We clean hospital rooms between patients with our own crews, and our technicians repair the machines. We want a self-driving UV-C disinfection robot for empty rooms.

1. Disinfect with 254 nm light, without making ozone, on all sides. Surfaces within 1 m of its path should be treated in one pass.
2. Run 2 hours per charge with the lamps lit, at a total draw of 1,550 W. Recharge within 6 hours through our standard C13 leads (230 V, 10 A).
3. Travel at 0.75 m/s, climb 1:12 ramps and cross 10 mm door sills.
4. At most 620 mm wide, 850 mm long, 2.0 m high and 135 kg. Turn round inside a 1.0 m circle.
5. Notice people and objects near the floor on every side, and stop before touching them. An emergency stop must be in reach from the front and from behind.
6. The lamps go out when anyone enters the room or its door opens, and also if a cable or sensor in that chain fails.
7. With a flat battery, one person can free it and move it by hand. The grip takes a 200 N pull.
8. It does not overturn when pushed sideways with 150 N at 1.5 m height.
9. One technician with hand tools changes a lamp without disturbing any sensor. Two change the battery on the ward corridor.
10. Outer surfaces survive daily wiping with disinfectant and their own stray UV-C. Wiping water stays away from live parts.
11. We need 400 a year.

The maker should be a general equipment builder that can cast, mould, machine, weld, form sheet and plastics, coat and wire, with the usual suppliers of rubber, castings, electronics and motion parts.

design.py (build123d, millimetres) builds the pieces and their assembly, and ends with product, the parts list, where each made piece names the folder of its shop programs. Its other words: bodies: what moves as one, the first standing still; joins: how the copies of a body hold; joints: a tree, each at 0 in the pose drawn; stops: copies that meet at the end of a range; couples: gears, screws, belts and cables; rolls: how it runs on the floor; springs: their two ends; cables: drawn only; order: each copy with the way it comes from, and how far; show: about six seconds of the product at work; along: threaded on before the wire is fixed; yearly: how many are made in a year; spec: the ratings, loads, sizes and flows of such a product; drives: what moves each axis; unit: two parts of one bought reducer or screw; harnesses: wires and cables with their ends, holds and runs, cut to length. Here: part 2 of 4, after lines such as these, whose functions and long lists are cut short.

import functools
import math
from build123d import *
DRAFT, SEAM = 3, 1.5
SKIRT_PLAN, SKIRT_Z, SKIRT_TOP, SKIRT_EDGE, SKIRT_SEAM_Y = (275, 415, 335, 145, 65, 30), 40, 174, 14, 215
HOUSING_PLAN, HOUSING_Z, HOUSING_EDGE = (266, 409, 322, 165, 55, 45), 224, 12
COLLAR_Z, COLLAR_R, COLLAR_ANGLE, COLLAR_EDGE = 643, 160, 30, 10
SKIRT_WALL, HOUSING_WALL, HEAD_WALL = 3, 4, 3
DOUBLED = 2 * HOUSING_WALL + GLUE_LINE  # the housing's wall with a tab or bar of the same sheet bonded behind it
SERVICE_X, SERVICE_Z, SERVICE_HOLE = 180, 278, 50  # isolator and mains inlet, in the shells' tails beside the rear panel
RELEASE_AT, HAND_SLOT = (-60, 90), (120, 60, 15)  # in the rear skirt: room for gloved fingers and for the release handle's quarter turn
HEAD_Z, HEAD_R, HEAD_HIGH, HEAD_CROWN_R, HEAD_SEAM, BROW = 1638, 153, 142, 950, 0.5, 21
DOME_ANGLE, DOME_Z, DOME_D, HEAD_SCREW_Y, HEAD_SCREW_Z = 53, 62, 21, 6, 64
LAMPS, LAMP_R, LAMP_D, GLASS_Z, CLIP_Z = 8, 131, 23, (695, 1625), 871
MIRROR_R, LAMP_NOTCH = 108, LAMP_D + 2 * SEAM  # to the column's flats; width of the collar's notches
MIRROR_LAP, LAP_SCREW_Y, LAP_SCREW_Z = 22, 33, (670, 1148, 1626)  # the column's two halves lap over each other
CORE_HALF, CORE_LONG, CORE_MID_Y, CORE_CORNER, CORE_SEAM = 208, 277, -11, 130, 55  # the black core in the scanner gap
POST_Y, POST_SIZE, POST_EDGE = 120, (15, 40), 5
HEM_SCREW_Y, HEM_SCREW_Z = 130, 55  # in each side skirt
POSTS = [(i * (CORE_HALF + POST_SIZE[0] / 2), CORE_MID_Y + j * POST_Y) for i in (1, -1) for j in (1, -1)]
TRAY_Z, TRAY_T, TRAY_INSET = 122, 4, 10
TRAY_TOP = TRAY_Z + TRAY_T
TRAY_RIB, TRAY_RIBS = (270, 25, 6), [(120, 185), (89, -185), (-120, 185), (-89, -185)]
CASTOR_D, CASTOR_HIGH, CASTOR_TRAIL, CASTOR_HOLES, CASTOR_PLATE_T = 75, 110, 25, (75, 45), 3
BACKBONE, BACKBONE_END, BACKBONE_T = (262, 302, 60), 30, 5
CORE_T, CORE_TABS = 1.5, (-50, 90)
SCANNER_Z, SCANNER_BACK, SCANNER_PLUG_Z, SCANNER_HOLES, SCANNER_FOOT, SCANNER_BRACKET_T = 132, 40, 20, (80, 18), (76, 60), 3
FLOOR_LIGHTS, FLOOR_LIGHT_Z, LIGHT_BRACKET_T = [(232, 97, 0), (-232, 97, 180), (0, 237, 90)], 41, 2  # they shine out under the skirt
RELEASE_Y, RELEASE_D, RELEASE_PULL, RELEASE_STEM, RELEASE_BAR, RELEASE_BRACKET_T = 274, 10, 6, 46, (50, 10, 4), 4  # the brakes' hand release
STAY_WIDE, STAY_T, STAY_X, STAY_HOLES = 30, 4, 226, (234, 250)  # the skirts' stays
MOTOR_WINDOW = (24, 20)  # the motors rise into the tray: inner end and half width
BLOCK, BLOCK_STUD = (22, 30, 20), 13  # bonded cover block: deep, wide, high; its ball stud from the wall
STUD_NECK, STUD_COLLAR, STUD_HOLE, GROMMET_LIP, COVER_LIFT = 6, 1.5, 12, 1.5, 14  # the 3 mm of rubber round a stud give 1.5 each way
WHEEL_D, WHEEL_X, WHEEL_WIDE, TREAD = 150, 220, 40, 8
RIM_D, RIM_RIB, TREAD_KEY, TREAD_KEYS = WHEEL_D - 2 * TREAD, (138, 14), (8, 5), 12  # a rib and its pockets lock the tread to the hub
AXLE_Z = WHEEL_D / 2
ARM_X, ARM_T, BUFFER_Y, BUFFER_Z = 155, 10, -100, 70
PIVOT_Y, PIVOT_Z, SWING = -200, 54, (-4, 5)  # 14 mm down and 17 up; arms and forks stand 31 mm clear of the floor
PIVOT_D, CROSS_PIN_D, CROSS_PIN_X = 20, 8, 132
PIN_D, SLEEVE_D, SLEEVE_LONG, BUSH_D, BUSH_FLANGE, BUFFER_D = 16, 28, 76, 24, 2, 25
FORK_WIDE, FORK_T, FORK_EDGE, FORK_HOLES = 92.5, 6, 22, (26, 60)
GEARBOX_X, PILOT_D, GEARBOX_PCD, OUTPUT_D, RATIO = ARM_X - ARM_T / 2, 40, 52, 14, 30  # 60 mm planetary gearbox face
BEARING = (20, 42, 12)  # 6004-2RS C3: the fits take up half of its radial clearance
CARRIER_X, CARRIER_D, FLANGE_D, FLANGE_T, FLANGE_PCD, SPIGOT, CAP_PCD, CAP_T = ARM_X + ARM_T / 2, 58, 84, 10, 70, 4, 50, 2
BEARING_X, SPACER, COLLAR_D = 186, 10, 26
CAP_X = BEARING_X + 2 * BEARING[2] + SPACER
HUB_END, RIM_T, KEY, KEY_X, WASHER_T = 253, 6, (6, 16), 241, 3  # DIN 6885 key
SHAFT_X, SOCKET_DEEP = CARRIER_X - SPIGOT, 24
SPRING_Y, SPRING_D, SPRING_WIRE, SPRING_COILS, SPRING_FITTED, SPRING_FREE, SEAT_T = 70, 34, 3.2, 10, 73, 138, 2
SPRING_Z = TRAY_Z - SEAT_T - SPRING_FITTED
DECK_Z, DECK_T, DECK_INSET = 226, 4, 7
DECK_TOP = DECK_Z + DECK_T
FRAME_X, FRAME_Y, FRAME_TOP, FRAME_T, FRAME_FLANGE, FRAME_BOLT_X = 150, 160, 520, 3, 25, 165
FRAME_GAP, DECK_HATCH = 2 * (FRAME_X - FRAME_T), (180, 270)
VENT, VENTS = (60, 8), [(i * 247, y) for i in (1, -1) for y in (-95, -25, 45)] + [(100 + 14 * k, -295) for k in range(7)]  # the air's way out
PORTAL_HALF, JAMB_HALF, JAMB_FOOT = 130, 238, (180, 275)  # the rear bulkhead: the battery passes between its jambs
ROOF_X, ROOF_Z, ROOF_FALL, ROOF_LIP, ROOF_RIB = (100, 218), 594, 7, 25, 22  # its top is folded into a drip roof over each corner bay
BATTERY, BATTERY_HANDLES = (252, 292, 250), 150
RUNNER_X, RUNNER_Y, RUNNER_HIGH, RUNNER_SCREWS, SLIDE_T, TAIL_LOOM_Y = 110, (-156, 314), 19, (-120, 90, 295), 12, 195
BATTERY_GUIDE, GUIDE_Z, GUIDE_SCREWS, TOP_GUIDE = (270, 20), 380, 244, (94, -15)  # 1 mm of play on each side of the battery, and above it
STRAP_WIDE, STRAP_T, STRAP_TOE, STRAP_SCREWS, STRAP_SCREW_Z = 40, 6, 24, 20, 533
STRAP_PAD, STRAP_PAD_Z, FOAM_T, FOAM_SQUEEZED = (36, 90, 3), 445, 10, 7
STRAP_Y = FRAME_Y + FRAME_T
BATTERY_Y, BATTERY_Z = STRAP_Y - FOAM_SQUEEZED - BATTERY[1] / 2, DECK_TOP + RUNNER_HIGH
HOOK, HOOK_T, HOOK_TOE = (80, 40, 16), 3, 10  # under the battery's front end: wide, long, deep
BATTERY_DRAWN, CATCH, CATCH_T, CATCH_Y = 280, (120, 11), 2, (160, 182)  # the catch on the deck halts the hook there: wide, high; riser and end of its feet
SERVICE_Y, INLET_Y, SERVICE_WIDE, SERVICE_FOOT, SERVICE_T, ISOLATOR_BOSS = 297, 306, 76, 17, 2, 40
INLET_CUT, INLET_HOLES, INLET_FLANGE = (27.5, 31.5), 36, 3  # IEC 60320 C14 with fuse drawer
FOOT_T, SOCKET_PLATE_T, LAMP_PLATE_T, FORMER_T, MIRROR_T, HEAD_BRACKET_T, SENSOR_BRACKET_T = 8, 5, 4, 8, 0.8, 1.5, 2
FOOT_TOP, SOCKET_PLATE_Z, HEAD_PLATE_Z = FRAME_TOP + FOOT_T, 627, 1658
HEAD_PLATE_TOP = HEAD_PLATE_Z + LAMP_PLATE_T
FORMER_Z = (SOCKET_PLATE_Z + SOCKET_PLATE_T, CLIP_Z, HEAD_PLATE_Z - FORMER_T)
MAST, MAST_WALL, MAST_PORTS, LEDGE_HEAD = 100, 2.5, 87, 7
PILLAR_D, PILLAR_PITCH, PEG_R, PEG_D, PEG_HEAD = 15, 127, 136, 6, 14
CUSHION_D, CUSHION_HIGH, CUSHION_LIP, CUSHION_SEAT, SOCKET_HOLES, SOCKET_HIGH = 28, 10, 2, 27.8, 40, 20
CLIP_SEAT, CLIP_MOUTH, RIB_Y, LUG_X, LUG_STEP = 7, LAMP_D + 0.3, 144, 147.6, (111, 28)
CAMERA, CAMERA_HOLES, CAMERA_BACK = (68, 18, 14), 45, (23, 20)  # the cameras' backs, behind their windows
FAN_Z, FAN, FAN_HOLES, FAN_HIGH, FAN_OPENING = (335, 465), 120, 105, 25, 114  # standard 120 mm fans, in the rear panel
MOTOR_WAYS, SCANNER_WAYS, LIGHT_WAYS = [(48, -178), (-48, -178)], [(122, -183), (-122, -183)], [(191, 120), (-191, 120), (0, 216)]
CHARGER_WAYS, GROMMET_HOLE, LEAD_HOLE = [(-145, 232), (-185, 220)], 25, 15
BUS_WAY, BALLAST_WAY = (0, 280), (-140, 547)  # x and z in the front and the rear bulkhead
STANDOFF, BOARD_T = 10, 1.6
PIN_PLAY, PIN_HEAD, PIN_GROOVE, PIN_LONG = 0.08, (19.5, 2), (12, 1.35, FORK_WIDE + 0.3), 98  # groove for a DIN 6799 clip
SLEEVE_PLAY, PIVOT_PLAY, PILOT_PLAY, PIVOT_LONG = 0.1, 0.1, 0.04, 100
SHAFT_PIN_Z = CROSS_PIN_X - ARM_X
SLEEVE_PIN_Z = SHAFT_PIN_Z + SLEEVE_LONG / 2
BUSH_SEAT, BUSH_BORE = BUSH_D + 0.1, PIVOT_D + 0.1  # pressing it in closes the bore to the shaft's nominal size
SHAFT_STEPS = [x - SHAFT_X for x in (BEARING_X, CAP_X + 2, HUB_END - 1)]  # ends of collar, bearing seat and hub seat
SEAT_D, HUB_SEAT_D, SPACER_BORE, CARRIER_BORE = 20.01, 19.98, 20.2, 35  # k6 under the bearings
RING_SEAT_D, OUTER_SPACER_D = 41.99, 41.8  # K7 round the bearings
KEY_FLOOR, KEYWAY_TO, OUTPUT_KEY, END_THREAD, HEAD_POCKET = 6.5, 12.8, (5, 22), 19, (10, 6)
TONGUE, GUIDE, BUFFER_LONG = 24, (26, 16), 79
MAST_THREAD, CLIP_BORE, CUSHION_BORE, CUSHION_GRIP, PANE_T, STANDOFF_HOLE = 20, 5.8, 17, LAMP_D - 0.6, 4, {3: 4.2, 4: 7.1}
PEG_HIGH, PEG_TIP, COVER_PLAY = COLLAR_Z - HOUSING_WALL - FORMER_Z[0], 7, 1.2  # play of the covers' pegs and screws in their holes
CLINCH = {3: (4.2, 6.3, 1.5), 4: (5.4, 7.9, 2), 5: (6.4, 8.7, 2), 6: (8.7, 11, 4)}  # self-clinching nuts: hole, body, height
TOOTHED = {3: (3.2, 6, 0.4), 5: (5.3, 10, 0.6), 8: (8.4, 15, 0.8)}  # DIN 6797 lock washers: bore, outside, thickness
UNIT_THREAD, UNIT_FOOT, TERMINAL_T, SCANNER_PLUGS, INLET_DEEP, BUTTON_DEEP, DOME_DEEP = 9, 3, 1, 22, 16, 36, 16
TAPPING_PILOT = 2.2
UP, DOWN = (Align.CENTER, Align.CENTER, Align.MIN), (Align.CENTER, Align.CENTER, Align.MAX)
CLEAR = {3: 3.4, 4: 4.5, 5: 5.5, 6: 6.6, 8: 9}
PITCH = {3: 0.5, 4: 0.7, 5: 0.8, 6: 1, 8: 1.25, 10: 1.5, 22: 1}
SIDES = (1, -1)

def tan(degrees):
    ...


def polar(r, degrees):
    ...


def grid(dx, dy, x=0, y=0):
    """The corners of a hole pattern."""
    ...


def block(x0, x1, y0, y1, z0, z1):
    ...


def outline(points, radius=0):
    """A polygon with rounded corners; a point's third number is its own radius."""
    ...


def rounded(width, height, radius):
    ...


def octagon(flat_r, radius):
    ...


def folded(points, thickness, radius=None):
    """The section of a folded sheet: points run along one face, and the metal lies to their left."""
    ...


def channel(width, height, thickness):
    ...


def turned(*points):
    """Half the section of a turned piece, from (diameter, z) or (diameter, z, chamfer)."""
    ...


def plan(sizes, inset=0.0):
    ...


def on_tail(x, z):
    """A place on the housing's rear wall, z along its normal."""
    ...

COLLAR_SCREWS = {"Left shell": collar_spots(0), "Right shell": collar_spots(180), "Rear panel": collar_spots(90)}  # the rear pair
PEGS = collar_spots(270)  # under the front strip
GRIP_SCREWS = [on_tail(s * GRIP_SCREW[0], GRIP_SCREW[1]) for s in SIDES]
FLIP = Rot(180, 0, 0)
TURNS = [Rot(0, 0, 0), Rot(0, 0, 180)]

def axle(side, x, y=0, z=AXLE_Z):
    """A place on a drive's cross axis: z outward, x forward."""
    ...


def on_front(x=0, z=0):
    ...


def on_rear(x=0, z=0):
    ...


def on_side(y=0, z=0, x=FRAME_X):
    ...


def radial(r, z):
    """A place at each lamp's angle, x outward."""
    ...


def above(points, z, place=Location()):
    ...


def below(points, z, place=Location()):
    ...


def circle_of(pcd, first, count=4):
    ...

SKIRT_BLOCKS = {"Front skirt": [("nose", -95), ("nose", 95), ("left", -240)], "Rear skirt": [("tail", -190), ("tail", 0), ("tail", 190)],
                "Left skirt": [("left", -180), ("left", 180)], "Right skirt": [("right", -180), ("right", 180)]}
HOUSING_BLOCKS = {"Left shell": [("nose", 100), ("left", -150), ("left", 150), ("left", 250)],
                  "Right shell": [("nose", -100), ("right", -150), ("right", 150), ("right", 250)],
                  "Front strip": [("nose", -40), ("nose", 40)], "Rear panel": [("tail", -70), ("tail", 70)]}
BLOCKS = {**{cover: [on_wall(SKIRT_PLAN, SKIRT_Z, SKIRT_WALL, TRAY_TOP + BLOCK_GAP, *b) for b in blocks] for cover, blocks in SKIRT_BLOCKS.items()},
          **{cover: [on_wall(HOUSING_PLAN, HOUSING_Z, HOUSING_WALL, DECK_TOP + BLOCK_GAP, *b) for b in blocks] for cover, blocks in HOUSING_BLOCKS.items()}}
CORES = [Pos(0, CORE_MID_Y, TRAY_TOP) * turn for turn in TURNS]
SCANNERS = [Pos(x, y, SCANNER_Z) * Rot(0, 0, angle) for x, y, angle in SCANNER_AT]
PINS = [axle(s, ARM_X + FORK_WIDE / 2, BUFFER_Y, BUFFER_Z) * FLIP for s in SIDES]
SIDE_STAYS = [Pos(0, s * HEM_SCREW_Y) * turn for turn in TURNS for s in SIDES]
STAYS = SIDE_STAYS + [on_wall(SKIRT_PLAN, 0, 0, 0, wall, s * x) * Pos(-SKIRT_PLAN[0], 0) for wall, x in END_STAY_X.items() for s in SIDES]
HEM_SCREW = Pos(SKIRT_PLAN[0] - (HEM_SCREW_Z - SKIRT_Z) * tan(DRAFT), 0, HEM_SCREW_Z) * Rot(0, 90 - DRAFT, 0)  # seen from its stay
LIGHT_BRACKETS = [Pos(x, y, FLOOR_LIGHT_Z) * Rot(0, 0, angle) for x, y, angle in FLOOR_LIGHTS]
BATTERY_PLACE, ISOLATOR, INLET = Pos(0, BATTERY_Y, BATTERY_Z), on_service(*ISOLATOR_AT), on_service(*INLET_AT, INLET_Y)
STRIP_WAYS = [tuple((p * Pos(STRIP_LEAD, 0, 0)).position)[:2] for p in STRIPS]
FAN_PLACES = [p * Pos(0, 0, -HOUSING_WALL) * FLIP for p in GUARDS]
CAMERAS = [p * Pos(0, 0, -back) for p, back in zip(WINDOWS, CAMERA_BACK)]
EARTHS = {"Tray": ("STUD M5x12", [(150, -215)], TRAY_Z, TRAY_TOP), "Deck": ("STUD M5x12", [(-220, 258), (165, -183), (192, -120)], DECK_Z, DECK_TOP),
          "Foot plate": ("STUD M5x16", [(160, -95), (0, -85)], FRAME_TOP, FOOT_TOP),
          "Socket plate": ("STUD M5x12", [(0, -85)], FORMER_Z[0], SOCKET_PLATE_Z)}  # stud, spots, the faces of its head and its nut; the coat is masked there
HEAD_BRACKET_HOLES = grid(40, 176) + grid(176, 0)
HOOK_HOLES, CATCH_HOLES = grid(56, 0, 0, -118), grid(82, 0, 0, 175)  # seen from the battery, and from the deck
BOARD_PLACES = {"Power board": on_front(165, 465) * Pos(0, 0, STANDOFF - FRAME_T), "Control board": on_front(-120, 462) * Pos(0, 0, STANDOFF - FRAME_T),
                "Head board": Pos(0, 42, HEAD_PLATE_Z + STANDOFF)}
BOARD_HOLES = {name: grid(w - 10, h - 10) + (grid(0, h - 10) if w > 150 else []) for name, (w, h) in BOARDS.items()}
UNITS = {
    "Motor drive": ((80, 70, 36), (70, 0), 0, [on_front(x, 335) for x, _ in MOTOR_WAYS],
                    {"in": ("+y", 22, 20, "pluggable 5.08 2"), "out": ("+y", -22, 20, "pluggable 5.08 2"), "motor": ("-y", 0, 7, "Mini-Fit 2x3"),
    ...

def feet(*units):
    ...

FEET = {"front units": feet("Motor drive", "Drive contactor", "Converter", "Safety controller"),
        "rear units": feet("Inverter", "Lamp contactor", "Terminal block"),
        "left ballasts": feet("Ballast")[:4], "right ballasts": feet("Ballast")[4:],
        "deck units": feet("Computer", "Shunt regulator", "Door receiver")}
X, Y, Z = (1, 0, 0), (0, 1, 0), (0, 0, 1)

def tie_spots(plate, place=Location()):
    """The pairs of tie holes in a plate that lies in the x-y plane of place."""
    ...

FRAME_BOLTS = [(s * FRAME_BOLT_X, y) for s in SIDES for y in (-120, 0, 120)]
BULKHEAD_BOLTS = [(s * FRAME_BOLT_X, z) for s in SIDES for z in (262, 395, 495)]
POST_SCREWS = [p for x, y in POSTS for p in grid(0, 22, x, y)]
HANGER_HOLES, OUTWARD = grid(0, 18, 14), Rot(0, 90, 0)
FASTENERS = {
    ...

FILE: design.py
    "runners": ("ISO7380 M4x12", below([(s * RUNNER_X, y) for s in SIDES for y in RUNNER_SCREWS], DECK_Z)),
    "battery catch": ("ISO7380 M4x6", above(CATCH_HOLES, DECK_TOP + CATCH_T)),
    "battery hook": ("ISO7380 M5x10", below(HOOK_HOLES, -HOOK_T, BATTERY_PLACE)),
    "top guides": ("ISO7380 M4x16", above(grid(2 * TOP_GUIDE[0], GUIDE_SCREWS, 0, TOP_GUIDE[1]), FOOT_TOP)),
    "strap": ("ISO4762 M5x20", above(grid(STRAP_SCREWS, 0, 0, STRAP_SCREW_Z), STRAP_T, on_rear())),
    "strap nuts": ("CLINCH M5", below(grid(STRAP_SCREWS, 0, 0, STRAP_SCREW_Z), -FRAME_T, on_rear())),
    "stays": ("ISO7380 M4x8", [p * Pos(x, 0, TRAY_TOP) for p in STAYS for x in STAY_HOLES]),
    "hem": ("ISO7380 M5x10", [p * HEM_SCREW * Pos(0, 0, 0.1) for p in SIDE_STAYS[::2]]),  # the formed and painted hem is a tenth over its nominal wall
    "scanner feet": ("ISO7380 M4x6", [s for p in SCANNERS for s in above(grid(SCANNER_FOOT[0], 0, 0, SCANNER_FOOT[1]), TRAY_TOP + SCANNER_BRACKET_T - SCANNER_Z,
            p)]),
    "post feet": ("ISO7380 M6x16", below(POST_SCREWS, TRAY_Z)),
    "post heads": ("ISO7380 M6x16", above(POST_SCREWS, DECK_TOP)),
    "frame feet": ("ISO7380 M6x12", below(FRAME_BOLTS, DECK_Z)),
    "tower": ("ISO4762 M6x16", above(FRAME_BOLTS, FOOT_TOP)),
    "front bulkhead": ("ISO7380 M5x10", above(BULKHEAD_BOLTS, 0, on_front())),
    "rear bulkhead": ("ISO7380 M5x10", above(BULKHEAD_BOLTS, 0, on_rear())),
    "grip": ("ISO7380 M5x16", GRIP_SCREWS),
    "grip nuts": ("CLINCH M5", [p * Pos(0, 0, -DOUBLED - FRAME_T) * FLIP for p in GRIP_SCREWS]),
    "collar standoffs": ("STANDOFF M4x12", above(sum(COLLAR_SCREWS.values(), []), SOCKET_PLATE_Z)),
    "isolator": ("ISO7380 M4x8", [p * Pos(0, 0, -SERVICE_T) * FLIP for p in feet("Isolator")]),
    "inlet": ("ISO7380 M3x10", below(grid(INLET_HOLES, 0), -SERVICE_T - INLET_FLANGE, INLET)),
    "inlet nuts": ("ISO10511 M3", [p * Rot(0, 0, 90) for p in above(grid(INLET_HOLES, 0), 0, INLET)]),
    "service plate": ("ISO7380 M4x6", above(grid(SERVICE_WIDE - 14, 0, SERVICE_X, SERVICE_Y + SERVICE_FOOT - 6), DECK_TOP + SERVICE_T)),
    "inlet plate": ("ISO7380 M4x6", above(grid(SERVICE_WIDE - 14, 0, -SERVICE_X, INLET_Y - SERVICE_FOOT + 6), DECK_TOP + SERVICE_T)),
    "fans": ("ISO4762 M4x35", [s for p in FAN_PLACES for s in above(grid(FAN_HOLES, FAN_HOLES), FAN_HIGH, p)]),
    "mast foot": ("ISO4762 M8x25", below(grid(MAST_PORTS, MAST_PORTS), FRAME_TOP)),
    "mast head": ("ISO4762 M8x20", above(grid(MAST_PORTS, MAST_PORTS), HEAD_PLATE_TOP)),
    "pillar feet": ("ISO4762 M5x20", below(grid(PILLAR_PITCH, PILLAR_PITCH), FRAME_TOP)),
    "pillar heads": ("ISO4762 M5x20", above(grid(PILLAR_PITCH, PILLAR_PITCH), FORMER_Z[0] + FORMER_T)),
    "sockets": ("ISO7380 M3x8", [s for p in radial(LAMP_R, SOCKET_PLATE_Z) for s in below(grid(0, SOCKET_HOLES), -4, p)]),
    "clips": ("ISO4762 M3x14", [p * OUTWARD for p in radial(MIRROR_R + CLIP_SEAT, CLIP_Z + FORMER_T / 2)]),
    "head bracket": ("ISO7380 M5x16", [Pos(x, y, HEAD_PLATE_TOP + HEAD_BRACKET_T + SENSOR_BRACKET_T * (y < 0)) for x, y in HEAD_BRACKET_HOLES]),
    "cameras": ("ISO7380 M3x6", [s for p in CAMERAS for s in below(grid(CAMERA_HOLES, 0), -SENSOR_BRACKET_T, p)]),
    "head": ("ISO7380 M3x8", [turn * on_side(s * HEAD_SCREW_Y, HEAD_Z + HEAD_SCREW_Z, HEAD_R - 1.8) for turn in TURNS for s in SIDES]),
    "head nuts": ("CLINCH M3", [turn * on_side(s * HEAD_SCREW_Y, HEAD_Z + HEAD_SCREW_Z, LUG_X - HEAD_BRACKET_T) * FLIP for turn in TURNS for s in SIDES]),
}
for name, places in FEET.items():
    screw, sheet = ("ISO7380 M4x10", DECK_T) if name == "deck units" else ("ISO7380 M4x8", FRAME_T)
    FASTENERS[name] = (screw, [p * Pos(0, 0, UNIT_FOOT) for p in places])
    FASTENERS[name, "nuts"] = ("CLINCH M4", [p * Pos(0, 0, -sheet) * FLIP for p in places])
for name, (stud, points, head, face) in EARTHS.items():
    toward = above if face > head else below
    FASTENERS[name, "studs"] = (stud, toward(points, head))
    FASTENERS[name, "washers"] = ("DIN6797 M5", [p * Pos(0, 0, TERMINAL_T) for p in toward(points, face)])
    FASTENERS[name, "nuts"] = ("ISO4032 M5", [p * Pos(0, 0, TERMINAL_T + TOOTHED[5][2]) for p in toward(points, face)])
for name, place in BOARD_PLACES.items():
    FASTENERS[name, "standoffs"] = ("STANDOFF M3x10", above(BOARD_HOLES[name], -STANDOFF, place))
    FASTENERS[name] = ("ISO7380 M3x6", above(BOARD_HOLES[name], BOARD_T, place))
for name, places in BLOCKS.items():
    FASTENERS[name, "inserts"] = ("INSERT M5x8", [p * Pos(-BLOCK_STUD, 0, 0) * FLIP for p in places])
    FASTENERS[name] = ("BALLSTUD M5x7", FASTENERS[name, "inserts"][1])
for name, points in COLLAR_SCREWS.items():
    FASTENERS[name, "collar"] = ("ISO7380 M4x12", above(points, COLLAR_Z))
for n, place in enumerate(LIGHT_BRACKETS, 1):
    FASTENERS["hanger nuts", n] = ("CLINCH M4", below(HANGER_HOLES, TRAY_Z - LIGHT_BRACKET_T - place.position.Z, place))
    FASTENERS["floor light", n] = ("ISO7380 M3x8", below(grid(20, 0), -LIGHT_BRACKET_T, place * on_side(x=0)))
for n, (side, turn) in enumerate(zip(SIDES, TURNS), 1):
    FASTENERS["gearbox", n] = ("ISO4762 M5x16", above(circle_of(GEARBOX_PCD, 45), 0, axle(side, CARRIER_X)))
    FASTENERS["carrier", n] = ("ISO4762 M6x20", above(circle_of(FLANGE_PCD, 0), FLANGE_T, axle(side, CARRIER_X)))
    FASTENERS["cap", n] = ("ISO7380 M3x8", above(circle_of(CAP_PCD, 45), CAP_T, axle(side, CAP_X)))
    FASTENERS["wheel lock", n] = ("DIN6797 M8", [axle(side, HUB_END + WASHER_T)])
    FASTENERS["wheel", n] = ("ISO4762 M8x20", [axle(side, HUB_END + WASHER_T + TOOTHED[8][2])])
    FASTENERS["pin clip", n] = ("DIN6799 12", [PINS[n - 1] * Pos(0, 0, PIN_GROOVE[2])])
    FASTENERS["battery guide", n] = ("ISO7380 M4x12", [turn * on_side(s * GUIDE_SCREWS / 2, GUIDE_Z) for s in SIDES])
    # The middle and the top former each rest on the heads of four screws in the mast.
    FASTENERS["ledge", n] = ("ISO4762 M4x6", [p * OUTWARD for p in radial(MAST / 2, FORMER_Z[n] - LEDGE_HEAD / 2)[::2]])
    # The toothed washers bite through the reflector's anodising and earth it.
    FASTENERS["reflector washers", n] = ("DIN6797 M3", [turn * p * OUTWARD for p in radial(MIRROR_R, FORMER_Z[0] + FORMER_T / 2)[1:5]])
    FASTENERS["reflector", n] = ("ISO7380 M3x6", [turn * p * OUTWARD for z, washer in zip(FORMER_Z[::2], (TOOTHED[3][2], 0))
                                                  for p in radial(MIRROR_R + washer, z + FORMER_T / 2)[1:5]])
    FASTENERS["lap", n] = ("TAPPING 2.9x6.5", [turn * on_side(LAP_SCREW_Y, z, MIRROR_R + MIRROR_T) for z in LAP_SCREW_Z])
    FASTENERS["scanner", n] = ("ISO7380 M5x10", above(grid(*SCANNER_HOLES), SCANNER_BRACKET_T,
            SCANNERS[n - 1] * Pos(0, SCANNER_BACK, SCANNER_PLUG_Z) * Rot(-90, 0, 0)))
    FASTENERS["core", n] = ("ISO7380 M4x8", [CORES[n - 1] * on_side(s * POST_Y, (DECK_Z - TRAY_TOP) / 2, CORE_HALF - CORE_T) * FLIP for s in SIDES])
    FASTENERS["frame nuts", n] = ("CLINCH M6", above(FRAME_BOLTS[:3], DECK_TOP + FRAME_T, turn) + below(FRAME_BOLTS[:3], FRAME_TOP - FRAME_T, turn))
    FASTENERS["bulkhead nuts", n] = ("CLINCH M5", below(BULKHEAD_BOLTS[:3], -2 * FRAME_T, turn * on_front()) + below(BULKHEAD_BOLTS[3:], -2 * FRAME_T,
            turn * on_rear()))


def piece_name(standard):
    kind, size = standard.split()
    return {"ISO4762": "Cap screw", "ISO7380": "Button screw", "CLINCH": "Clinch nut", "STUD": "Earth stud", "STANDOFF": "Standoff", "INSERT": "Insert",
            "ISO4032": "Nut", "ISO4035": "Thin nut", "ISO10511": "Lock nut", "BALLSTUD": "Ball stud", "TAPPING": "Tapping screw",
            "DIN6797": "Lock washer", "DIN6799": "E-clip"}[kind] + " " + size


def each(name, *numbers):
    return [f"{name}-{k}" for k in numbers]


def share(table, key, name):
    """The copies that one entry of a table of places gives."""
    before = sum(len(table[k]) for k in list(table)[:list(table).index(key)])
    return each(name, *range(before + 1, before + len(table[key]) + 1))


def fasteners(*jobs):
    return [c for job in jobs for kind in [FASTENERS[job][0]] for c in share({j: p for j, (k, p) in FASTENERS.items() if k == kind}, job, piece_name(kind))]


def seats(*jobs, place=Location()):
    """Where the fasteners of these jobs sit, seen from a piece's own place."""
    return [place.inverse() * p for job in jobs for p in FASTENERS[job][1]]


def spots(*jobs, place=Location()):
    return [tuple(p.position)[:2] for p in seats(*jobs, place=place)]


GROMMETS = {"Tray": above(MOTOR_WAYS + LIGHT_WAYS, TRAY_Z), "Deck": above(MOTOR_WAYS + LIGHT_WAYS + SCANNER_WAYS + CHARGER_WAYS, DECK_Z)}
BULKHEAD_GROMMETS = [p * Pos(0, 0, -FRAME_T) for p in (on_front(*BUS_WAY), on_rear(*BALLAST_WAY))]
STUD_GROMMETS = {"Tray": above(spots(*SKIRT_BLOCKS), TRAY_Z), "Deck": above(spots(*HOUSING_BLOCKS), DECK_Z)}


def holes(*sets):
    """A sketch of round holes, from pairs of a diameter and its spots."""
    with BuildSketch() as sketch:
        for d, points in sets:
            with Locations(*points):
                Circle(d / 2)
    return sketch.sketch


def blind_thread(d, depth):
    """What the tap drill and the tap take out below z = 0."""
    core, drilled = round(d - PITCH[d] + 0.01, 1), depth + 3 * PITCH[d]
    with BuildPart() as cut:
        revolve(turned((0, 0), (d, 0), (d, -depth), (core, -depth), (core, -drilled), (0, -drilled - 0.3 * core)), Axis.Z)
    return cut.part


# ---------------------------------------------------------------- chassis

def make_tray():
    with BuildPart() as tray:
        with BuildSketch():
            add(plan(SKIRT_PLAN, TRAY_INSET))
            side = [(300, 80), (WHEEL_X - 3, 80), (WHEEL_X - 3, 47), (GEARBOX_X - 9, 47), (GEARBOX_X - 9, MOTOR_WINDOW[1]), MOTOR_WINDOW]
            for turn in TURNS:  # room for wheel, bearing carrier and motor
                add(turn * outline(side + [(x, -y) for x, y in side[::-1]], 5), mode=Mode.SUBTRACT)
            with Locations(*grid(120, 0, 0, -240), (0, -240), *grid(120, 0, 0, 215)), GridLocations(20, 0, 3, 1):  # cooling air
                SlotOverall(60, 8, rotation=90, mode=Mode.SUBTRACT)
            with Locations(*[tuple((p * Pos(x, CORE_T / 2 - CORE_LONG)).position)[:2] for p in CORES for x in CORE_TABS]):
                SlotOverall(24, 3, mode=Mode.SUBTRACT)
            add(holes((CLEAR[6], spots(("fork", 1), ("fork", 2), "post feet")), (CLEAR[5], spots("spring guides")), (CLEAR[4], spots("hangers", "stays")),
                      (4, spots("scanner feet", "charger")), (5, spots(("Tray", "studs"))),
                      (STUD_HOLE, spots(*SKIRT_BLOCKS)), (GROMMET_HOLE, MOTOR_WAYS + LIGHT_WAYS)), mode=Mode.SUBTRACT)
        extrude(amount=TRAY_T)
    return tray.part


def make_tray_rib():
    """Welded on edge under the tray, it leads a castor's load to the backbone."""
    long, high, thick = TRAY_RIB
    side = [(long / 2, 0), (long / 2, -8, 4), (long / 2 - 40, -high, 20)]
    with BuildPart() as rib:
        extrude(outline([(-p[0], *p[1:]) for p in side] + side[::-1]), thick / 2, both=True)
    return rib.part


def make_castor_pad():
    with BuildPart() as pad:
        with BuildSketch():
            RectangleRounded(CASTOR_HOLES[0] + 24, CASTOR_HOLES[1] + 24, 10)
            SlotOverall(70, 22, mode=Mode.SUBTRACT)
            add(holes((8, grid(*CASTOR_HOLES))), mode=Mode.SUBTRACT)
        extrude(amount=TRAY_Z - CASTOR_HIGH)
    return pad.part


def make_backbone():
    """A pan, welded on the tray, that bridges the wheels' cut-outs. The charger lies in it."""
    (wide, long, high), t = BACKBONE, BACKBONE_T
    with BuildPart() as pan:
        extrude(Plane.XZ * channel(wide, high, t), long / 2 - 2.5 * t, both=True)
        extrude(Plane.YZ * channel(long, BACKBONE_END, t), wide / 2 - 2.5 * t, both=True)
        extrude(Plane.YZ * holes((6, tie_spots("Backbone", on_side(z=TRAY_TOP)))), wide, both=True, mode=Mode.SUBTRACT)
        extrude(holes((6, spots("charger"))), t, mode=Mode.SUBTRACT)
    return pan.part


def make_battery_runner():
    """Seen from the side: a stop at the front, a notch for the lights' wires, and a level tail on which the battery is set down."""
    (front, tail), high, stop = RUNNER_Y, RUNNER_HIGH, BATTERY_Y - BATTERY[1] / 2
    notch = [(TAIL_LOOM_Y + y, z) for y, z in ((14, high), (8, 6), (-8, 6), (-14, high))]
    with BuildPart() as runner:
        extrude(outline([(front, 0), (tail, 0), (tail, high), *notch, (stop, high, 0), (stop, high + 25), (front, high + 25)], 2),
                SLIDE_T / 2, both=True)
        with Locations(*[Pos(y, 0) * Rot(90, 0, 0) for y in RUNNER_SCREWS]):
            add(blind_thread(4, 9), mode=Mode.SUBTRACT)
    return runner.part


def make_battery_guide():
    long, wide = BATTERY_GUIDE
    end = [(long / 2, 0), (long / 2, wide - 7), (long / 2 - 18, wide)]
    with BuildPart() as guide:
        extrude(outline(end + [(-x, y) for x, y in end[::-1]], 2), SLIDE_T / 2, both=True)
        with Locations(*[Pos(s * GUIDE_SCREWS / 2, 0) * Rot(90, 0, 0) for s in SIDES]):
            add(blind_thread(4, 11), mode=Mode.SUBTRACT)
    return guide.part


def make_strap_pad():
    with BuildPart() as pad:
        extrude(rounded(*STRAP_PAD), FOAM_T)
    return pad.part


def make_battery_strap():
    """An upright bar behind the battery. Its toe stands in a slot of the deck, and two screws draw its top in until the foam pad is squeezed by 30%."""
    side = [(STRAP_TOE / 2, DECK_Z - 3, 2), (STRAP_TOE / 2, DECK_TOP, 0.5), (STRAP_WIDE / 2, DECK_TOP, 2), (STRAP_WIDE / 2, STRAP_SCREW_Z + 10, 5)]
    with BuildPart() as strap:
        extrude(outline(side + [(-x, z, r) for x, z, r in side[::-1]]), STRAP_T)
        extrude(holes((CLEAR[6], spots("strap", place=on_rear()))), STRAP_T, mode=Mode.SUBTRACT)
    return strap.part


def make_battery_hook():
    """Screwed under the battery's front end, its toe pointing aft."""
    (wide, long, deep), front = HOOK, -BATTERY[1] / 2
    with BuildPart() as hook:
        extrude(Plane.YZ * folded([(front + long, 0), (front, 0), (front, -deep), (front + HOOK_TOE, -deep)], HOOK_T), wide / 2, both=True)
        extrude(holes((CLEAR[5], HOOK_HOLES)), -HOOK_T, mode=Mode.SUBTRACT)
    return hook.part


def make_battery_catch():
    """Its lip halts the hook and holds it down. Pushed forward again, the battery lifts out. The strap stands between its two feet."""
    (wide, high), (riser, tail), t = CATCH, CATCH_Y, CATCH_T
    tip, gap = BATTERY_Y - BATTERY[1] / 2 + HOOK_T + BATTERY_DRAWN, STRAP_WIDE / 2 + 2
    with BuildPart() as catch:
        extrude(Plane.YZ * folded([(tail, t), (riser, t), (riser, high), (tip, high)], t), wide / 2, both=True)
        add(block(-gap, gap, riser + t, tail + 1, -1, t + 1), mode=Mode.SUBTRACT)
        extrude(holes((CLEAR[4], CATCH_HOLES)), t, mode=Mode.SUBTRACT)
    return catch.part


def make_skirt_stay():
    """An angle under the tray. Two of them back each skirt panel down to its hem."""
    leg = [(SKIRT_PLAN[0] - SKIRT_WALL - (z - SKIRT_Z) * tan(DRAFT), z) for z in (HEM_SCREW_Z - 10, TRAY_Z)]
    with BuildPart() as stay:
        extrude(Plane.XZ * folded([*leg, (STAY_X, TRAY_Z)], STAY_T), STAY_WIDE / 2, both=True)
        extrude(holes((4, [(x, 0) for x in STAY_HOLES])), TRAY_Z, mode=Mode.SUBTRACT)
        with Locations(HEM_SCREW):
            Hole(5 / 2, 10)
    return stay.part


def make_scanner_bracket():
    foot, t = TRAY_TOP - SCANNER_Z, SCANNER_BRACKET_T
    with BuildPart() as bracket:
        extrude(Plane.YZ * folded([(SCANNER_BACK, SCANNER_PLUG_Z + 17), (SCANNER_BACK, foot), (SCANNER_FOOT[1] + 10, foot)], t), 49, both=True)
        with BuildSketch(Plane.XZ.offset(-SCANNER_BACK)), Locations((0, SCANNER_PLUG_Z)):
            SlotOverall(48, 20)
            add(holes((CLEAR[5], grid(*SCANNER_HOLES))))
        extrude(amount=-t, mode=Mode.SUBTRACT)
        extrude(holes((CLEAR[4], grid(SCANNER_FOOT[0], 0, 0, SCANNER_FOOT[1]))), foot, mode=Mode.SUBTRACT)
    return bracket.part


def hanger(z, t, fixing, *hole_sets):
    """An angle of thickness t under the tray that carries something at the height z."""
    top = TRAY_Z - z
    with BuildPart() as bracket:
        extrude(Plane.XZ * folded([(22, top), (-t, top), (-t, -10)], t), 16, both=True)
        extrude(Plane.YZ * holes(*hole_sets), -t, mode=Mode.SUBTRACT)
        extrude(holes((fixing, HANGER_HOLES)), top, mode=Mode.SUBTRACT)
    return bracket.part


def make_light_bracket():
    return hanger(FLOOR_LIGHT_Z, LIGHT_BRACKET_T, CLINCH[4][0], (CLEAR[3], grid(20, 0)), (11, [(0, 0)]))


def make_release_bracket():
    return hanger(RELEASE_AT[1], RELEASE_BRACKET_T, 4, (RELEASE_D + 0.3, [(0, 0)]))


def make_core_wall():
    """Half of the black core: a side, the slant behind a scanner, an end, and a return to the seam."""
    seam = CORE_LONG - CORE_SEAM
    with BuildPart() as wall:
        extrude(folded([(-CORE_HALF, seam - SEAM / 2), (-CORE_HALF, CORE_CORNER - CORE_LONG), (CORE_CORNER - CORE_HALF, -CORE_LONG), (CORE_HALF, -CORE_LONG),
                        (CORE_HALF, -seam - SEAM / 2)], CORE_T), DECK_Z - TRAY_TOP - 0.5)
        with Locations(*[(x, CORE_T / 2 - CORE_LONG) for x in CORE_TABS]):
            Box(20, CORE_T, TRAY_T - 0.5, align=DOWN)
        with BuildSketch(Plane(CORES[0].inverse() * SCANNERS[0] * Pos(0, SCANNER_BACK, SCANNER_PLUG_Z) * Rot(-90, 0, 0))):
            SlotOverall(56, 26)
        extrude(amount=50, mode=Mode.SUBTRACT)
        with BuildSketch(Plane.YZ.offset(CORE_T - CORE_HALF)):  # the posts' screws
            add(holes((CLEAR[4], grid(2 * POST_Y, 0, 0, (DECK_Z - TRAY_TOP) / 2))))
        extrude(amount=-CORE_T, mode=Mode.SUBTRACT)
    return wall.part


def make_post():
    high = DECK_Z - TRAY_TOP
    with BuildPart() as post:
        extrude(rounded(*POST_SIZE, POST_EDGE), high)
        ends = spots("post feet", place=Pos(POSTS[0]))[:2]
        with Locations(*above(ends, high), *below(ends, 0)):
            add(blind_thread(6, 14), mode=Mode.SUBTRACT)
        with Locations(on_side(0, high / 2, -POST_SIZE[0] / 2) * FLIP):
            add(blind_thread(4, 8), mode=Mode.SUBTRACT)
    return post.part


def cover_block_section():
    return [(0, 0), (-BLOCK[2] * tan(DRAFT), BLOCK[2]), (-BLOCK[0], BLOCK[2]), (-BLOCK[0], 0)]


def make_cover_block():
    with BuildPart() as piece:
        extrude(Plane.XZ * outline(cover_block_section()), BLOCK[1] / 2, both=True)
        revolve(Pos(-BLOCK_STUD, 0) * turned((0, 0), (6, 0), (6, 12), (0, 13.8)), Axis((-BLOCK_STUD, 0, 0), Z), mode=Mode.SUBTRACT)  # for an M5 heat-set insert
    return piece.part

# ---------------------------------------------------------------- drive and suspension

def make_pivot_fork():
    half, edge = (BUFFER_Y - PIVOT_Y) / 2, FORK_EDGE
    pivot, buffer = (-half, PIVOT_Z - TRAY_Z), (half, BUFFER_Z - TRAY_Z)
    leg = [(half + edge, 1), (-half - edge, 1), (-half - edge, pivot[1] - edge, 20), (edge - half, pivot[1] - edge, 30), (half + edge, buffer[1] - edge, 12)]
    with BuildPart() as fork:
        extrude(Plane.XZ.rotated((0, 180, 0)) * channel(FORK_WIDE, TRAY_Z, FORK_T), half + 2 * edge, both=True)
        extrude(Plane.YZ * outline(leg), FORK_WIDE, both=True, mode=Mode.INTERSECT)
        extrude(Plane.YZ * holes((BUSH_D, [pivot]), (PIN_D, [buffer])), FORK_WIDE, both=True, mode=Mode.SUBTRACT)
        extrude(holes((6, grid(*FORK_HOLES))), -FORK_T, mode=Mode.SUBTRACT)
    return fork.part


def make_swing_arm():
    """x runs toward the tail from the wheel's axis. The buffer lies in a slot that ends the swing both ways."""
    ledge = SPRING_Z - SEAT_T - AXLE_Z
    pivot, buffer = Vector(PIVOT_Y, PIVOT_Z - AXLE_Z), Vector(BUFFER_Y, BUFFER_Z - AXLE_Z)
    drooped, bumped = [pivot + (buffer - pivot).rotate(Axis.Z, -angle) for angle in SWING]
    with BuildPart() as arm:
        with BuildSketch():
            Circle(FLANGE_D / 2)
            add(outline([(0, -32), (0, 28), (buffer.X - 20, buffer.Y + 32, 40), (pivot.X - 23, pivot.Y + 20, 18), (pivot.X - 23, pivot.Y - 22, 18),
                         (pivot.X + 20, pivot.Y - 22, 60), (buffer.X, buffer.Y - 34, 100)]))
            add(outline([(10, ledge - 14, 4), (SPRING_Y + 19, ledge - 14, 6), (SPRING_Y + 19, ledge), (SPRING_Y - 22, ledge, 4), (10, 10)]))
            with Locations((SPRING_Y, ledge)):  # tongue in the spring
                RectangleRounded(TONGUE, 26, 4)
            SlotCenterPoint((drooped + bumped) / 2, drooped - (drooped - bumped).normalized() * 0.5, BUFFER_D + 1, mode=Mode.SUBTRACT)
            add(holes((PILOT_D, [(0, 0)]), (SLEEVE_D, [pivot]), (CLEAR[5], circle_of(GEARBOX_PCD, 45)),
                      (6, circle_of(FLANGE_PCD, 0))), mode=Mode.SUBTRACT)
        extrude(amount=ARM_T / 2, both=True)
    return arm.part


def make_pivot_sleeve():
    """It is welded into its arm in a jig that takes the cross hole, so that the pin is driven from the fork's open front."""
    with BuildPart() as sleeve:
        revolve(turned((PIVOT_D, 0, 0.5), (SLEEVE_D - SLEEVE_PLAY, 0, 0.5), (SLEEVE_D - SLEEVE_PLAY, SLEEVE_LONG, 0.5), (PIVOT_D, SLEEVE_LONG, 0.5)), Axis.Z)
        extrude(Plane.YZ * holes((CROSS_PIN_D, [(0, SLEEVE_PIN_Z)])), SLEEVE_D, both=True, mode=Mode.SUBTRACT)
    return sleeve.part


def make_pivot_shaft():
    """One for each arm, pinned in its sleeve and turning in the two bushes of its fork: each wheel follows the floor on its own spring."""
    with BuildPart() as shaft:
        Cylinder((PIVOT_D - PIVOT_PLAY) / 2, PIVOT_LONG)
        chamfer(shaft.edges().filter_by(GeomType.CIRCLE), 1)
        extrude(Plane.YZ * holes((CROSS_PIN_D, [(0, SHAFT_PIN_Z)])), PIVOT_D, both=True, mode=Mode.SUBTRACT)
    return shaft.part


def make_pivot_bush():
    seat, flange, end = BUSH_SEAT, SLEEVE_D + 1, BUSH_FLANGE + FORK_T
    with BuildPart() as bush:
        revolve(turned((BUSH_BORE, 0), (flange, 0), (flange, BUSH_FLANGE), (seat, BUSH_FLANGE), (seat, end, 0.5), (BUSH_BORE, end, 0.5)), Axis.Z)
    return bush.part


def make_buffer_pin():
    """With these two out the arms swing down until their springs are slack."""
    d, (groove, wide, z), end = PIN_D - PIN_PLAY, PIN_GROOVE, PIN_LONG
    with BuildPart() as pin:
        revolve(turned((0, -PIN_HEAD[1]), (PIN_HEAD[0], -PIN_HEAD[1]), (PIN_HEAD[0], 0), (d, 0), (d, z), (groove, z), (groove, z + wide), (d, z + wide),
                       (d, end, 1), (0, end)), Axis.Z)
    return pin.part


def make_buffer():
    with BuildPart() as buffer:
        Cylinder(BUFFER_D / 2, BUFFER_LONG)
        Hole(PIN_D / 2)
    return buffer.part


def make_bearing_carrier():
    seat, end, bore = BEARING_X - CARRIER_X, CAP_X - CARRIER_X, CARRIER_BORE
    with BuildPart() as carrier:
        revolve(turned((bore, -SPIGOT), (PILOT_D - PILOT_PLAY, -SPIGOT, 0.5), (PILOT_D - PILOT_PLAY, 0), (FLANGE_D, 0, 0.5), (FLANGE_D, FLANGE_T, 0.5),
                       (CARRIER_D, FLANGE_T), (CARRIER_D, end, 0.5),
                       (RING_SEAT_D, end, 0.5), (RING_SEAT_D, seat), (bore, seat)), Axis.Z)
        extrude(holes((CLEAR[6], circle_of(FLANGE_PCD, 0))), FLANGE_T, mode=Mode.SUBTRACT)
        extrude(holes((HEAD_POCKET[0], circle_of(GEARBOX_PCD, 45))), HEAD_POCKET[1], mode=Mode.SUBTRACT)
        with Locations(*above(circle_of(CAP_PCD, 45), end)):
            add(blind_thread(3, 8), mode=Mode.SUBTRACT)
    return carrier.part


def make_bearing_cap():
    """Holds the outer rings in."""
    with BuildPart() as cap:
        Cylinder(CARRIER_D / 2, CAP_T, align=UP)
        extrude(holes((COLLAR_D + 3, [(0, 0)]), (CLEAR[3], circle_of(CAP_PCD, 45))), CAP_T, mode=Mode.SUBTRACT)
    return cap.part


def make_spacer(bore=SPACER_BORE, outside=COLLAR_D):
    with BuildPart() as spacer:
        revolve(turned((bore, 0, 0.5), (outside, 0), (outside, SPACER), (bore, SPACER, 0.5)), Axis.Z)
    return spacer.part


def make_outer_spacer():
    return make_spacer(CARRIER_BORE, OUTER_SPACER_D)


def make_wheel_shaft():
    collar, seat, end = SHAFT_STEPS
    with BuildPart() as shaft:
        revolve(turned((0, SOCKET_DEEP), (OUTPUT_D, SOCKET_DEEP), (OUTPUT_D, 0, 0.5), (COLLAR_D, 0, 0.5), (COLLAR_D, collar), (SEAT_D, collar), (SEAT_D, seat),
                       (HUB_SEAT_D, seat), (HUB_SEAT_D, end, 1), (0, end)), Axis.Z)
        with Locations((0, 0, end)):
            add(blind_thread(8, END_THREAD), mode=Mode.SUBTRACT)
        with BuildSketch(Plane.YZ.offset(KEY_FLOOR)), Locations((0, KEY_X - SHAFT_X)):
            SlotOverall(KEY[1], KEY[0], rotation=90)
        extrude(amount=10, mode=Mode.SUBTRACT)
        with BuildSketch(Plane.YZ):  # slot for the gearbox's key
            SlotOverall(2 * OUTPUT_KEY[1], OUTPUT_KEY[0], rotation=90)
        extrude(amount=COLLAR_D, mode=Mode.SUBTRACT)
    return shaft.part


def rim_profile():
    rib, (near, far) = RIM_RIB[0], [(WHEEL_WIDE - s * RIM_RIB[1]) / 2 for s in SIDES]
    return [(RIM_D, 0), (RIM_D, near), (rib, near), (rib, far), (RIM_D, far), (RIM_D, WHEEL_WIDE)]


TREAD_KEY_PLACES = [Rot(0, 0, 360 / TREAD_KEYS * (k + 0.5)) * Pos(RIM_RIB[0] / 2, 0, WHEEL_WIDE / 2) * OUTWARD for k in range(TREAD_KEYS)]


def make_wheel_hub():
    dish, web, end = RIM_D - 2 * RIM_T, CAP_X + SPACER - WHEEL_X, HUB_END - WHEEL_X
    with BuildPart() as hub:
        revolve(turned((BEARING[0], web, 0.5), (dish, web), (dish, 0, 1), *rim_profile(), (dish, WHEEL_WIDE, 1), (dish, end), (BEARING[0], end)), Axis.Z)
        add(block(0, KEYWAY_TO, -KEY[0] / 2, KEY[0] / 2, 0, end), mode=Mode.SUBTRACT)
        with Locations(*TREAD_KEY_PLACES):
            Hole(TREAD_KEY[0] / 2, TREAD_KEY[1])
    return hub.part


def make_tyre():
    """The melt fills the hub's pockets: at 30 N m these twelve keys bear 0.7 MPa in shear."""
    r, rim = WHEEL_D / 2, RIM_D / 2
    with BuildPart() as tyre:
        with BuildSketch(Plane.XZ) as section:
            with BuildLine():
                Polyline((r - 1, 0), (rim, 0), (rim, WHEEL_WIDE), (r - 1, WHEEL_WIDE))
                ThreePointArc((r - 1, WHEEL_WIDE), (r, WHEEL_WIDE / 2), (r - 1, 0))
            make_face()
            fillet(section.vertices().group_by(Axis.X)[-1], 3)
            with Locations((rim, WHEEL_WIDE / 2)):
                Rectangle(RIM_RIB[0] - RIM_D, RIM_RIB[1], mode=Mode.SUBTRACT)
        revolve(axis=Axis.Z)
        with Locations(*TREAD_KEY_PLACES):
            Cylinder(TREAD_KEY[0] / 2, 2 * TREAD_KEY[1])
    return tyre.part


def make_spring_seat():
    with BuildPart() as seat:
        Cylinder(SPRING_D / 2 + 1.5, SEAT_T, align=UP)
        Box(ARM_T + 0.5, TONGUE + 0.5, 3 * SEAT_T, mode=Mode.SUBTRACT)
    return seat.part


def make_spring_guide():
    (d, long), flange = GUIDE, SPRING_D + 3
    with BuildPart() as guide:
        revolve(turned((5, 0), (flange, 0), (flange, SEAT_T), (d, SEAT_T), (d, long, 2), (5, long)), Axis.Z)
    return guide.part


def make_spring():
    with BuildPart() as spring:
        Cylinder(SPRING_D / 2, SPRING_FITTED, align=UP)
        Hole(SPRING_D / 2 - SPRING_WIRE)
    return spring.part


# ---------------------------------------------------------------- deck and frame

def make_deck():
    with BuildPart() as deck:
        with BuildSketch():
            add(plan(HOUSING_PLAN, DECK_INSET))
            RectangleRounded(*DECK_HATCH, 10, mode=Mode.SUBTRACT)  # the charger lifts out through it
            with Locations(*VENTS):
                SlotOverall(*VENT, rotation=90, mode=Mode.SUBTRACT)
            with Locations((0, STRAP_Y + STRAP_T / 2)):  # for the toe of the battery's strap
                RectangleRounded(STRAP_TOE + 3, STRAP_T + 1, 1, mode=Mode.SUBTRACT)
            add(holes((CLEAR[6], spots("post heads", "frame feet")), (STUD_HOLE, spots(*HOUSING_BLOCKS)), (CLINCH[4][0], spots("deck units")),
                      (4, spots("service plate", "inlet plate", "battery catch")), (5, spots(("Deck", "studs"))), (CLEAR[4], spots("runners")), (6, tie_spots("Deck")),
                      (GROMMET_HOLE, MOTOR_WAYS + LIGHT_WAYS + SCANNER_WAYS + CHARGER_WAYS), (LEAD_HOLE, STRIP_WAYS)), mode=Mode.SUBTRACT)
        extrude(amount=DECK_T)
    return deck.part


SIDE_FRAME = on_side(0, (DECK_TOP + FRAME_TOP) / 2, FRAME_X - FRAME_T)


def make_side_frame():
    """A pan that carries the tower and cools two ballasts."""
    long, high = 2 * FRAME_Y, FRAME_TOP - DECK_TOP
    with BuildPart() as frame:
        extrude(Plane.XZ * channel(long, FRAME_FLANGE + FRAME_T, FRAME_T), high / 2 - 2.5 * FRAME_T, both=True)
        extrude(Plane.YZ * channel(high, FRAME_FLANGE + FRAME_T, FRAME_T), long / 2 - 2.5 * FRAME_T, both=True)
        extrude(holes((CLINCH[4][0], spots("left ballasts", place=SIDE_FRAME)), (CLEAR[4], spots(("battery guide", 1), place=SIDE_FRAME)),
                      (6, tie_spots("Side frame", SIDE_FRAME))), FRAME_T, mode=Mode.SUBTRACT)
        for job, size in ((("frame nuts", 1), 6), (("bulkhead nuts", 1), 5)):
            with Locations(*seats(job, place=SIDE_FRAME)):
                Hole(CLINCH[size][0] / 2, FRAME_T)
    return frame.part


def make_front_bulkhead():
    """Its foot is cut back at both sides for the cables from the tail."""
    side = [(180, DECK_TOP + 1), (180, 268), (240, 268), (240, FRAME_TOP)]
    with BuildPart() as plate:
        with BuildSketch():
            add(outline(side + [(6, FRAME_TOP), (6, 470), (-26, 470), (-26, FRAME_TOP)] + [(-x, z) for x, z in side[::-1]], 5))
            add(holes((CLEAR[5], BULKHEAD_BOLTS), (CLINCH[4][0], spots("front units", place=on_front())),
                      (STANDOFF_HOLE[3], spots("Power board", "Control board", place=on_front())),
                      (6, tie_spots("Front bulkhead", on_front())), (GROMMET_HOLE, [BUS_WAY])), mode=Mode.SUBTRACT)
        extrude(amount=-FRAME_T)
    return plate.part


def make_rear_bulkhead():
    """A portal that stays in place while the battery is changed. Its top is folded aft into a roof over each corner bay, whose lip takes the pull of the grip."""
    t, eaves, (inner, outer), (foot_x, foot_z) = FRAME_T, ROOF_Z - ROOF_FALL, ROOF_X, JAMB_FOOT
    lip = [tuple((on_rear().inverse() * on_tail(0, z) * Pos(0, 0, -DOUBLED - t)).position)[1:] for z in (eaves, eaves + ROOF_LIP)]
    jamb = [(PORTAL_HALF, FRAME_TOP), (PORTAL_HALF, DECK_TOP + 1), (foot_x, DECK_TOP + 1), JAMB_FOOT, (JAMB_HALF, foot_z), (JAMB_HALF, 700)]
    roof = [(JAMB_HALF, -20), (JAMB_HALF, 80, 15), (outer, 100, 15), (outer, 200), (inner, 200), (inner, ROOF_RIB, 15)]
    with BuildPart() as plate:
        extrude(Plane.YZ * folded([(DECK_TOP, -t), (ROOF_Z, -t), *lip], t), JAMB_HALF, both=True)
        extrude(outline(jamb + [(-p[0], *p[1:]) for p in jamb[::-1]], 5), 200, both=True, mode=Mode.INTERSECT)
        extrude(Plane.XZ * outline(roof + [(-p[0], *p[1:]) for p in roof[::-1]]), -700, mode=Mode.INTERSECT)
        extrude(holes((CLEAR[5], BULKHEAD_BOLTS), (CLINCH[4][0], spots("rear units", place=on_rear())), (6, tie_spots("Rear bulkhead", on_rear())),
                      (GROMMET_HOLE, [(-BALLAST_WAY[0], BALLAST_WAY[1])])), -t, mode=Mode.SUBTRACT)
        with Locations(*seats("grip nuts", "strap nuts", place=on_rear())):
            Hole(CLINCH[5][0] / 2, t + 1)
    return plate.part


def service_angle(job, place, foot_aft):
    """An angle on the deck behind one of the shells' holes, drawn about that hole."""
    t, deck, top = SERVICE_T, DECK_TOP - SERVICE_Z, 40
    section = [(-SERVICE_FOOT, deck), (0, deck), (0, top)] if foot_aft else [(-t, top), (-t, deck), (SERVICE_FOOT, deck)]
    with BuildPart() as angle:
        extrude(Plane.ZY * folded(section, t), SERVICE_WIDE / 2, both=True)
        with Locations(*seats(job, place=place)):
            Hole(CLEAR[4] / 2, t)
    return angle.part


def make_service_plate():
    with BuildPart() as plate:
        add(service_angle("service plate", ISOLATOR, foot_aft=True))
        extrude(holes((CLEAR[4], grid(*UNITS["Isolator"][1])), (ISOLATOR_BOSS + 2, [(0, 0)])), -SERVICE_T, mode=Mode.SUBTRACT)
    return plate.part


def make_inlet_plate():
    """It stands so near the shell that no finger gets behind it."""
    with BuildPart() as plate:
        add(service_angle("inlet plate", INLET, foot_aft=False))
        with BuildSketch():
            add(holes((CLEAR[3], grid(INLET_HOLES, 0))))
            RectangleRounded(*INLET_CUT, 2)
        extrude(amount=-SERVICE_T, mode=Mode.SUBTRACT)
    return plate.part


# ---------------------------------------------------------------- tower

def make_foot_plate():
    """Its rear edge is cut back over the battery."""
    half, end = FRAME_X + FRAME_FLANGE, FRAME_Y - 1
    side = [(half, -end), (half, end), (PORTAL_HALF, end), (PORTAL_HALF, TOP_GUIDE[1] + BATTERY_GUIDE[0] / 2)]
    with BuildPart() as plate:
        with BuildSketch():
            add(outline(side + [(-x, y) for x, y in side[::-1]], 10))
            add(holes((76, [(0, 0)]), (CLEAR[6], FRAME_BOLTS), (CLEAR[8], spots("mast foot")), (CLEAR[5], spots("pillar feet")),
                      (5, spots(("Foot plate", "studs"))), (CLEAR[4], spots("top guides")), (7, tie_spots("Foot plate"))), mode=Mode.SUBTRACT)
        extrude(amount=FOOT_T)
    return plate.part


def mast_section():
    corner = (MAST - MAST_PORTS) / 2
    with BuildSketch() as room:
        Rectangle(MAST - 2 * MAST_WALL, MAST - 2 * MAST_WALL)
        add(holes((2 * corner, grid(MAST_PORTS, MAST_PORTS))), mode=Mode.SUBTRACT)
        fillet(room.vertices(), 2)
    with BuildSketch() as section:
        RectangleRounded(MAST, MAST, corner)
        add([room.sketch, holes((6.8, grid(MAST_PORTS, MAST_PORTS)))], mode=Mode.SUBTRACT)
    return section.sketch


def make_mast():
    long = HEAD_PLATE_Z - FOOT_TOP
    with BuildPart() as mast:
        extrude(mast_section(), long)
        with Locations((0, 0, 0), (0, 0, long)), GridLocations(MAST_PORTS, MAST_PORTS, 2, 2):
            Hole(4, MAST_THREAD)
        with Locations(*seats(("ledge", 1), ("ledge", 2), place=Pos(0, 0, FOOT_TOP))):
            Hole(2, MAST_WALL + 1)
    return mast.part


def make_pillar():
    high = SOCKET_PLATE_Z - FOOT_TOP
    with BuildPart() as pillar:
        Cylinder(PILLAR_D / 2, high, align=UP)
        with Locations(Pos(0, 0, high), FLIP):
            add(blind_thread(5, 14), mode=Mode.SUBTRACT)
    return pillar.part


def make_socket_plate():
    with BuildPart() as plate:
        with BuildSketch():
            Circle(HEAD_R)
            RectangleRounded(MAST + 1, MAST + 1, 6, mode=Mode.SUBTRACT)
            add(holes((CUSHION_SEAT, circle_of(2 * LAMP_R, 0, LAMPS)), (3, spots("sockets")), (CLEAR[5], spots("pillar heads")),
                      (PEG_D + COVER_PLAY, PEGS), (STANDOFF_HOLE[4], spots("collar standoffs")), (5, spots(("Socket plate", "studs")))), mode=Mode.SUBTRACT)
        extrude(amount=SOCKET_PLATE_T)
    return plate.part


def make_former():
    with BuildPart() as former:
        with BuildSketch():
            add(octagon(MIRROR_R - MIRROR_T, 6))
            RectangleRounded(MAST + 0.6, MAST + 0.6, 6, mode=Mode.SUBTRACT)
            add(holes((CLEAR[5], spots("pillar heads")), (5, HEAD_BRACKET_HOLES)), mode=Mode.SUBTRACT)
        extrude(amount=FORMER_T)
        with Locations(*[p * OUTWARD for p in radial(MIRROR_R - MIRROR_T, FORMER_T / 2)]):
            add(blind_thread(3, 8), mode=Mode.SUBTRACT)
    return former.part


def make_reflector():
    """Half of the mirror column: four flats, and a lap over the other half's edge."""
    corners = [Vector(polar(MIRROR_R / math.cos(math.pi / 8), 45 * k + 22.5)) for k in range(5)]
    corners[0] += Vector(MIRROR_T, -MIRROR_T)
    corners[4] += Vector(0, 2)
    with BuildPart() as reflector:
        extrude(Plane.XY.offset(0.3) * folded([corners[0] - Vector(0, MIRROR_LAP), *corners], MIRROR_T, 1.2), HEAD_PLATE_Z - FORMER_Z[0] - 0.6)
        with Locations(*[p * OUTWARD for z in FORMER_Z for p in radial(MIRROR_R, z - FORMER_Z[0] + FORMER_T / 2)[1:5]]):
            Hole(CLEAR[3] / 2, 2)
        for n, d in ((1, CLEAR[3]), (2, TAPPING_PILOT)):
            with Locations(*seats(("lap", n), place=Pos(0, 0, FORMER_Z[0]))):
                Hole(d / 2, 2)
    return reflector.part


def clip_outline():
    """Two jaws with flared lips, on a stem that reaches the column. They back the tube against knocks and let it slide; its two cushions hold it."""
    r = CLIP_MOUTH / 2
    jaw = [(MIRROR_R - LAMP_R, 6), (-r - 2, 6, 2.5), (-7, r + 3, 10), (6, r + 3, 4), (11, r + 5, 0.8), (12.5, r + 2.5, 0.8), (6, r, 2), (0, r)]
    with BuildSketch() as sketch:
        add(outline([(x, -y, *radius) for x, y, *radius in jaw] + jaw[::-1]))
        Circle(r, mode=Mode.SUBTRACT)
    return sketch.sketch


def make_lamp_clip():
    with BuildPart() as clip:
        extrude(clip_outline(), FORMER_T)
        with Locations(Pos(0, 0, FORMER_T / 2) * OUTWARD):
            CounterBoreHole(CLEAR[3] / 2, CLIP_BORE / 2, LAMP_R - MIRROR_R - CLIP_SEAT)
    return clip.part


def make_lamp_cushion():
    with BuildPart() as cushion:
        revolve(turned((CUSHION_BORE, 0), (CUSHION_D, 0), (CUSHION_D, CUSHION_HIGH, 0.5), (CUSHION_GRIP, CUSHION_HIGH, 0.8), (CUSHION_GRIP, CUSHION_LIP),
                       (CUSHION_BORE, CUSHION_LIP)), Axis.Z)
    return cushion.part


def make_collar_peg():
    with BuildPart() as peg:
        revolve(turned((0, 0), (PEG_HEAD, 0), (PEG_HEAD, PEG_HIGH), (PEG_D, PEG_HIGH), (PEG_D, PEG_HIGH + PEG_TIP, 1), (0, PEG_HIGH + PEG_TIP)), Axis.Z)
    return peg.part


def make_head_plate():
    with BuildPart() as plate:
        with BuildSketch():
            Circle(HEAD_R - HEAD_WALL - 1.2)
            with Locations((0, -5)):  # the head's cables
                RectangleRounded(40, 40, 10, mode=Mode.SUBTRACT)
            with PolarLocations(LAMP_R, LAMPS):  # each mouth passes a lamp, but not its cushion
                Rectangle(LAMP_D, LAMP_D + 1, align=(Align.MIN, Align.CENTER), mode=Mode.SUBTRACT)
            add(holes((CUSHION_SEAT, circle_of(2 * LAMP_R, 0, LAMPS)), (CLEAR[8], spots("mast head")), (CLEAR[5], HEAD_BRACKET_HOLES),
                      (STANDOFF_HOLE[3], spots("Head board")), (6, tie_spots("Head plate"))), mode=Mode.SUBTRACT)
        extrude(amount=LAMP_PLATE_T)
    return plate.part


def make_head_bracket():
    """A ring inside the lamps. Its two lugs step over them and take the head's screws"""
    screw, (riser, step) = HEAD_Z + HEAD_SCREW_Z - HEAD_PLATE_TOP, LUG_STEP
    lug = [(riser, 0), (riser, step), (LUG_X, step), (LUG_X, screw + 6)]
    with BuildPart() as ring:
        Cylinder(riser - 6, HEAD_BRACKET_T, align=UP)
        extrude(Plane.XZ * folded([(-x, z) for x, z in lug[::-1]] + lug, HEAD_BRACKET_T), HEAD_SCREW_Y + 5, both=True)
        extrude(holes((156, [(0, 0)]), (CLEAR[5], HEAD_BRACKET_HOLES)), HEAD_BRACKET_T, mode=Mode.SUBTRACT)
        extrude(Plane.YZ * holes((CLINCH[3][0], grid(2 * HEAD_SCREW_Y, 0, 0, screw))), HEAD_R, both=True, mode=Mode.SUBTRACT)
    return ring.part


SENSOR_BRACKET = Pos(0, 0, HEAD_PLATE_TOP + HEAD_BRACKET_T)


def make_sensor_bracket():
    t, (ahead, down) = SENSOR_BRACKET_T, [Plane(SENSOR_BRACKET.inverse() * p) for p in CAMERAS]
    knee, tip = down.origin + down.y_dir * ((ahead.origin.Y - down.origin.Y) / down.y_dir.Y), down.origin + down.y_dir * 10
    with BuildPart() as bracket:
        extrude(Plane.YZ * folded([(tip.Y, tip.Z), (knee.Y, knee.Z), (knee.Y, 0), (-78, 0)], t), 30, both=True)
        extrude(holes((CLEAR[5], [p for p in HEAD_BRACKET_HOLES if p[1] < 0])), t, mode=Mode.SUBTRACT)
        with BuildSketch(ahead, down):
            add(holes((CLEAR[3], grid(CAMERA_HOLES, 0))))
        extrude(amount=-t, mode=Mode.SUBTRACT)
    return bracket.part
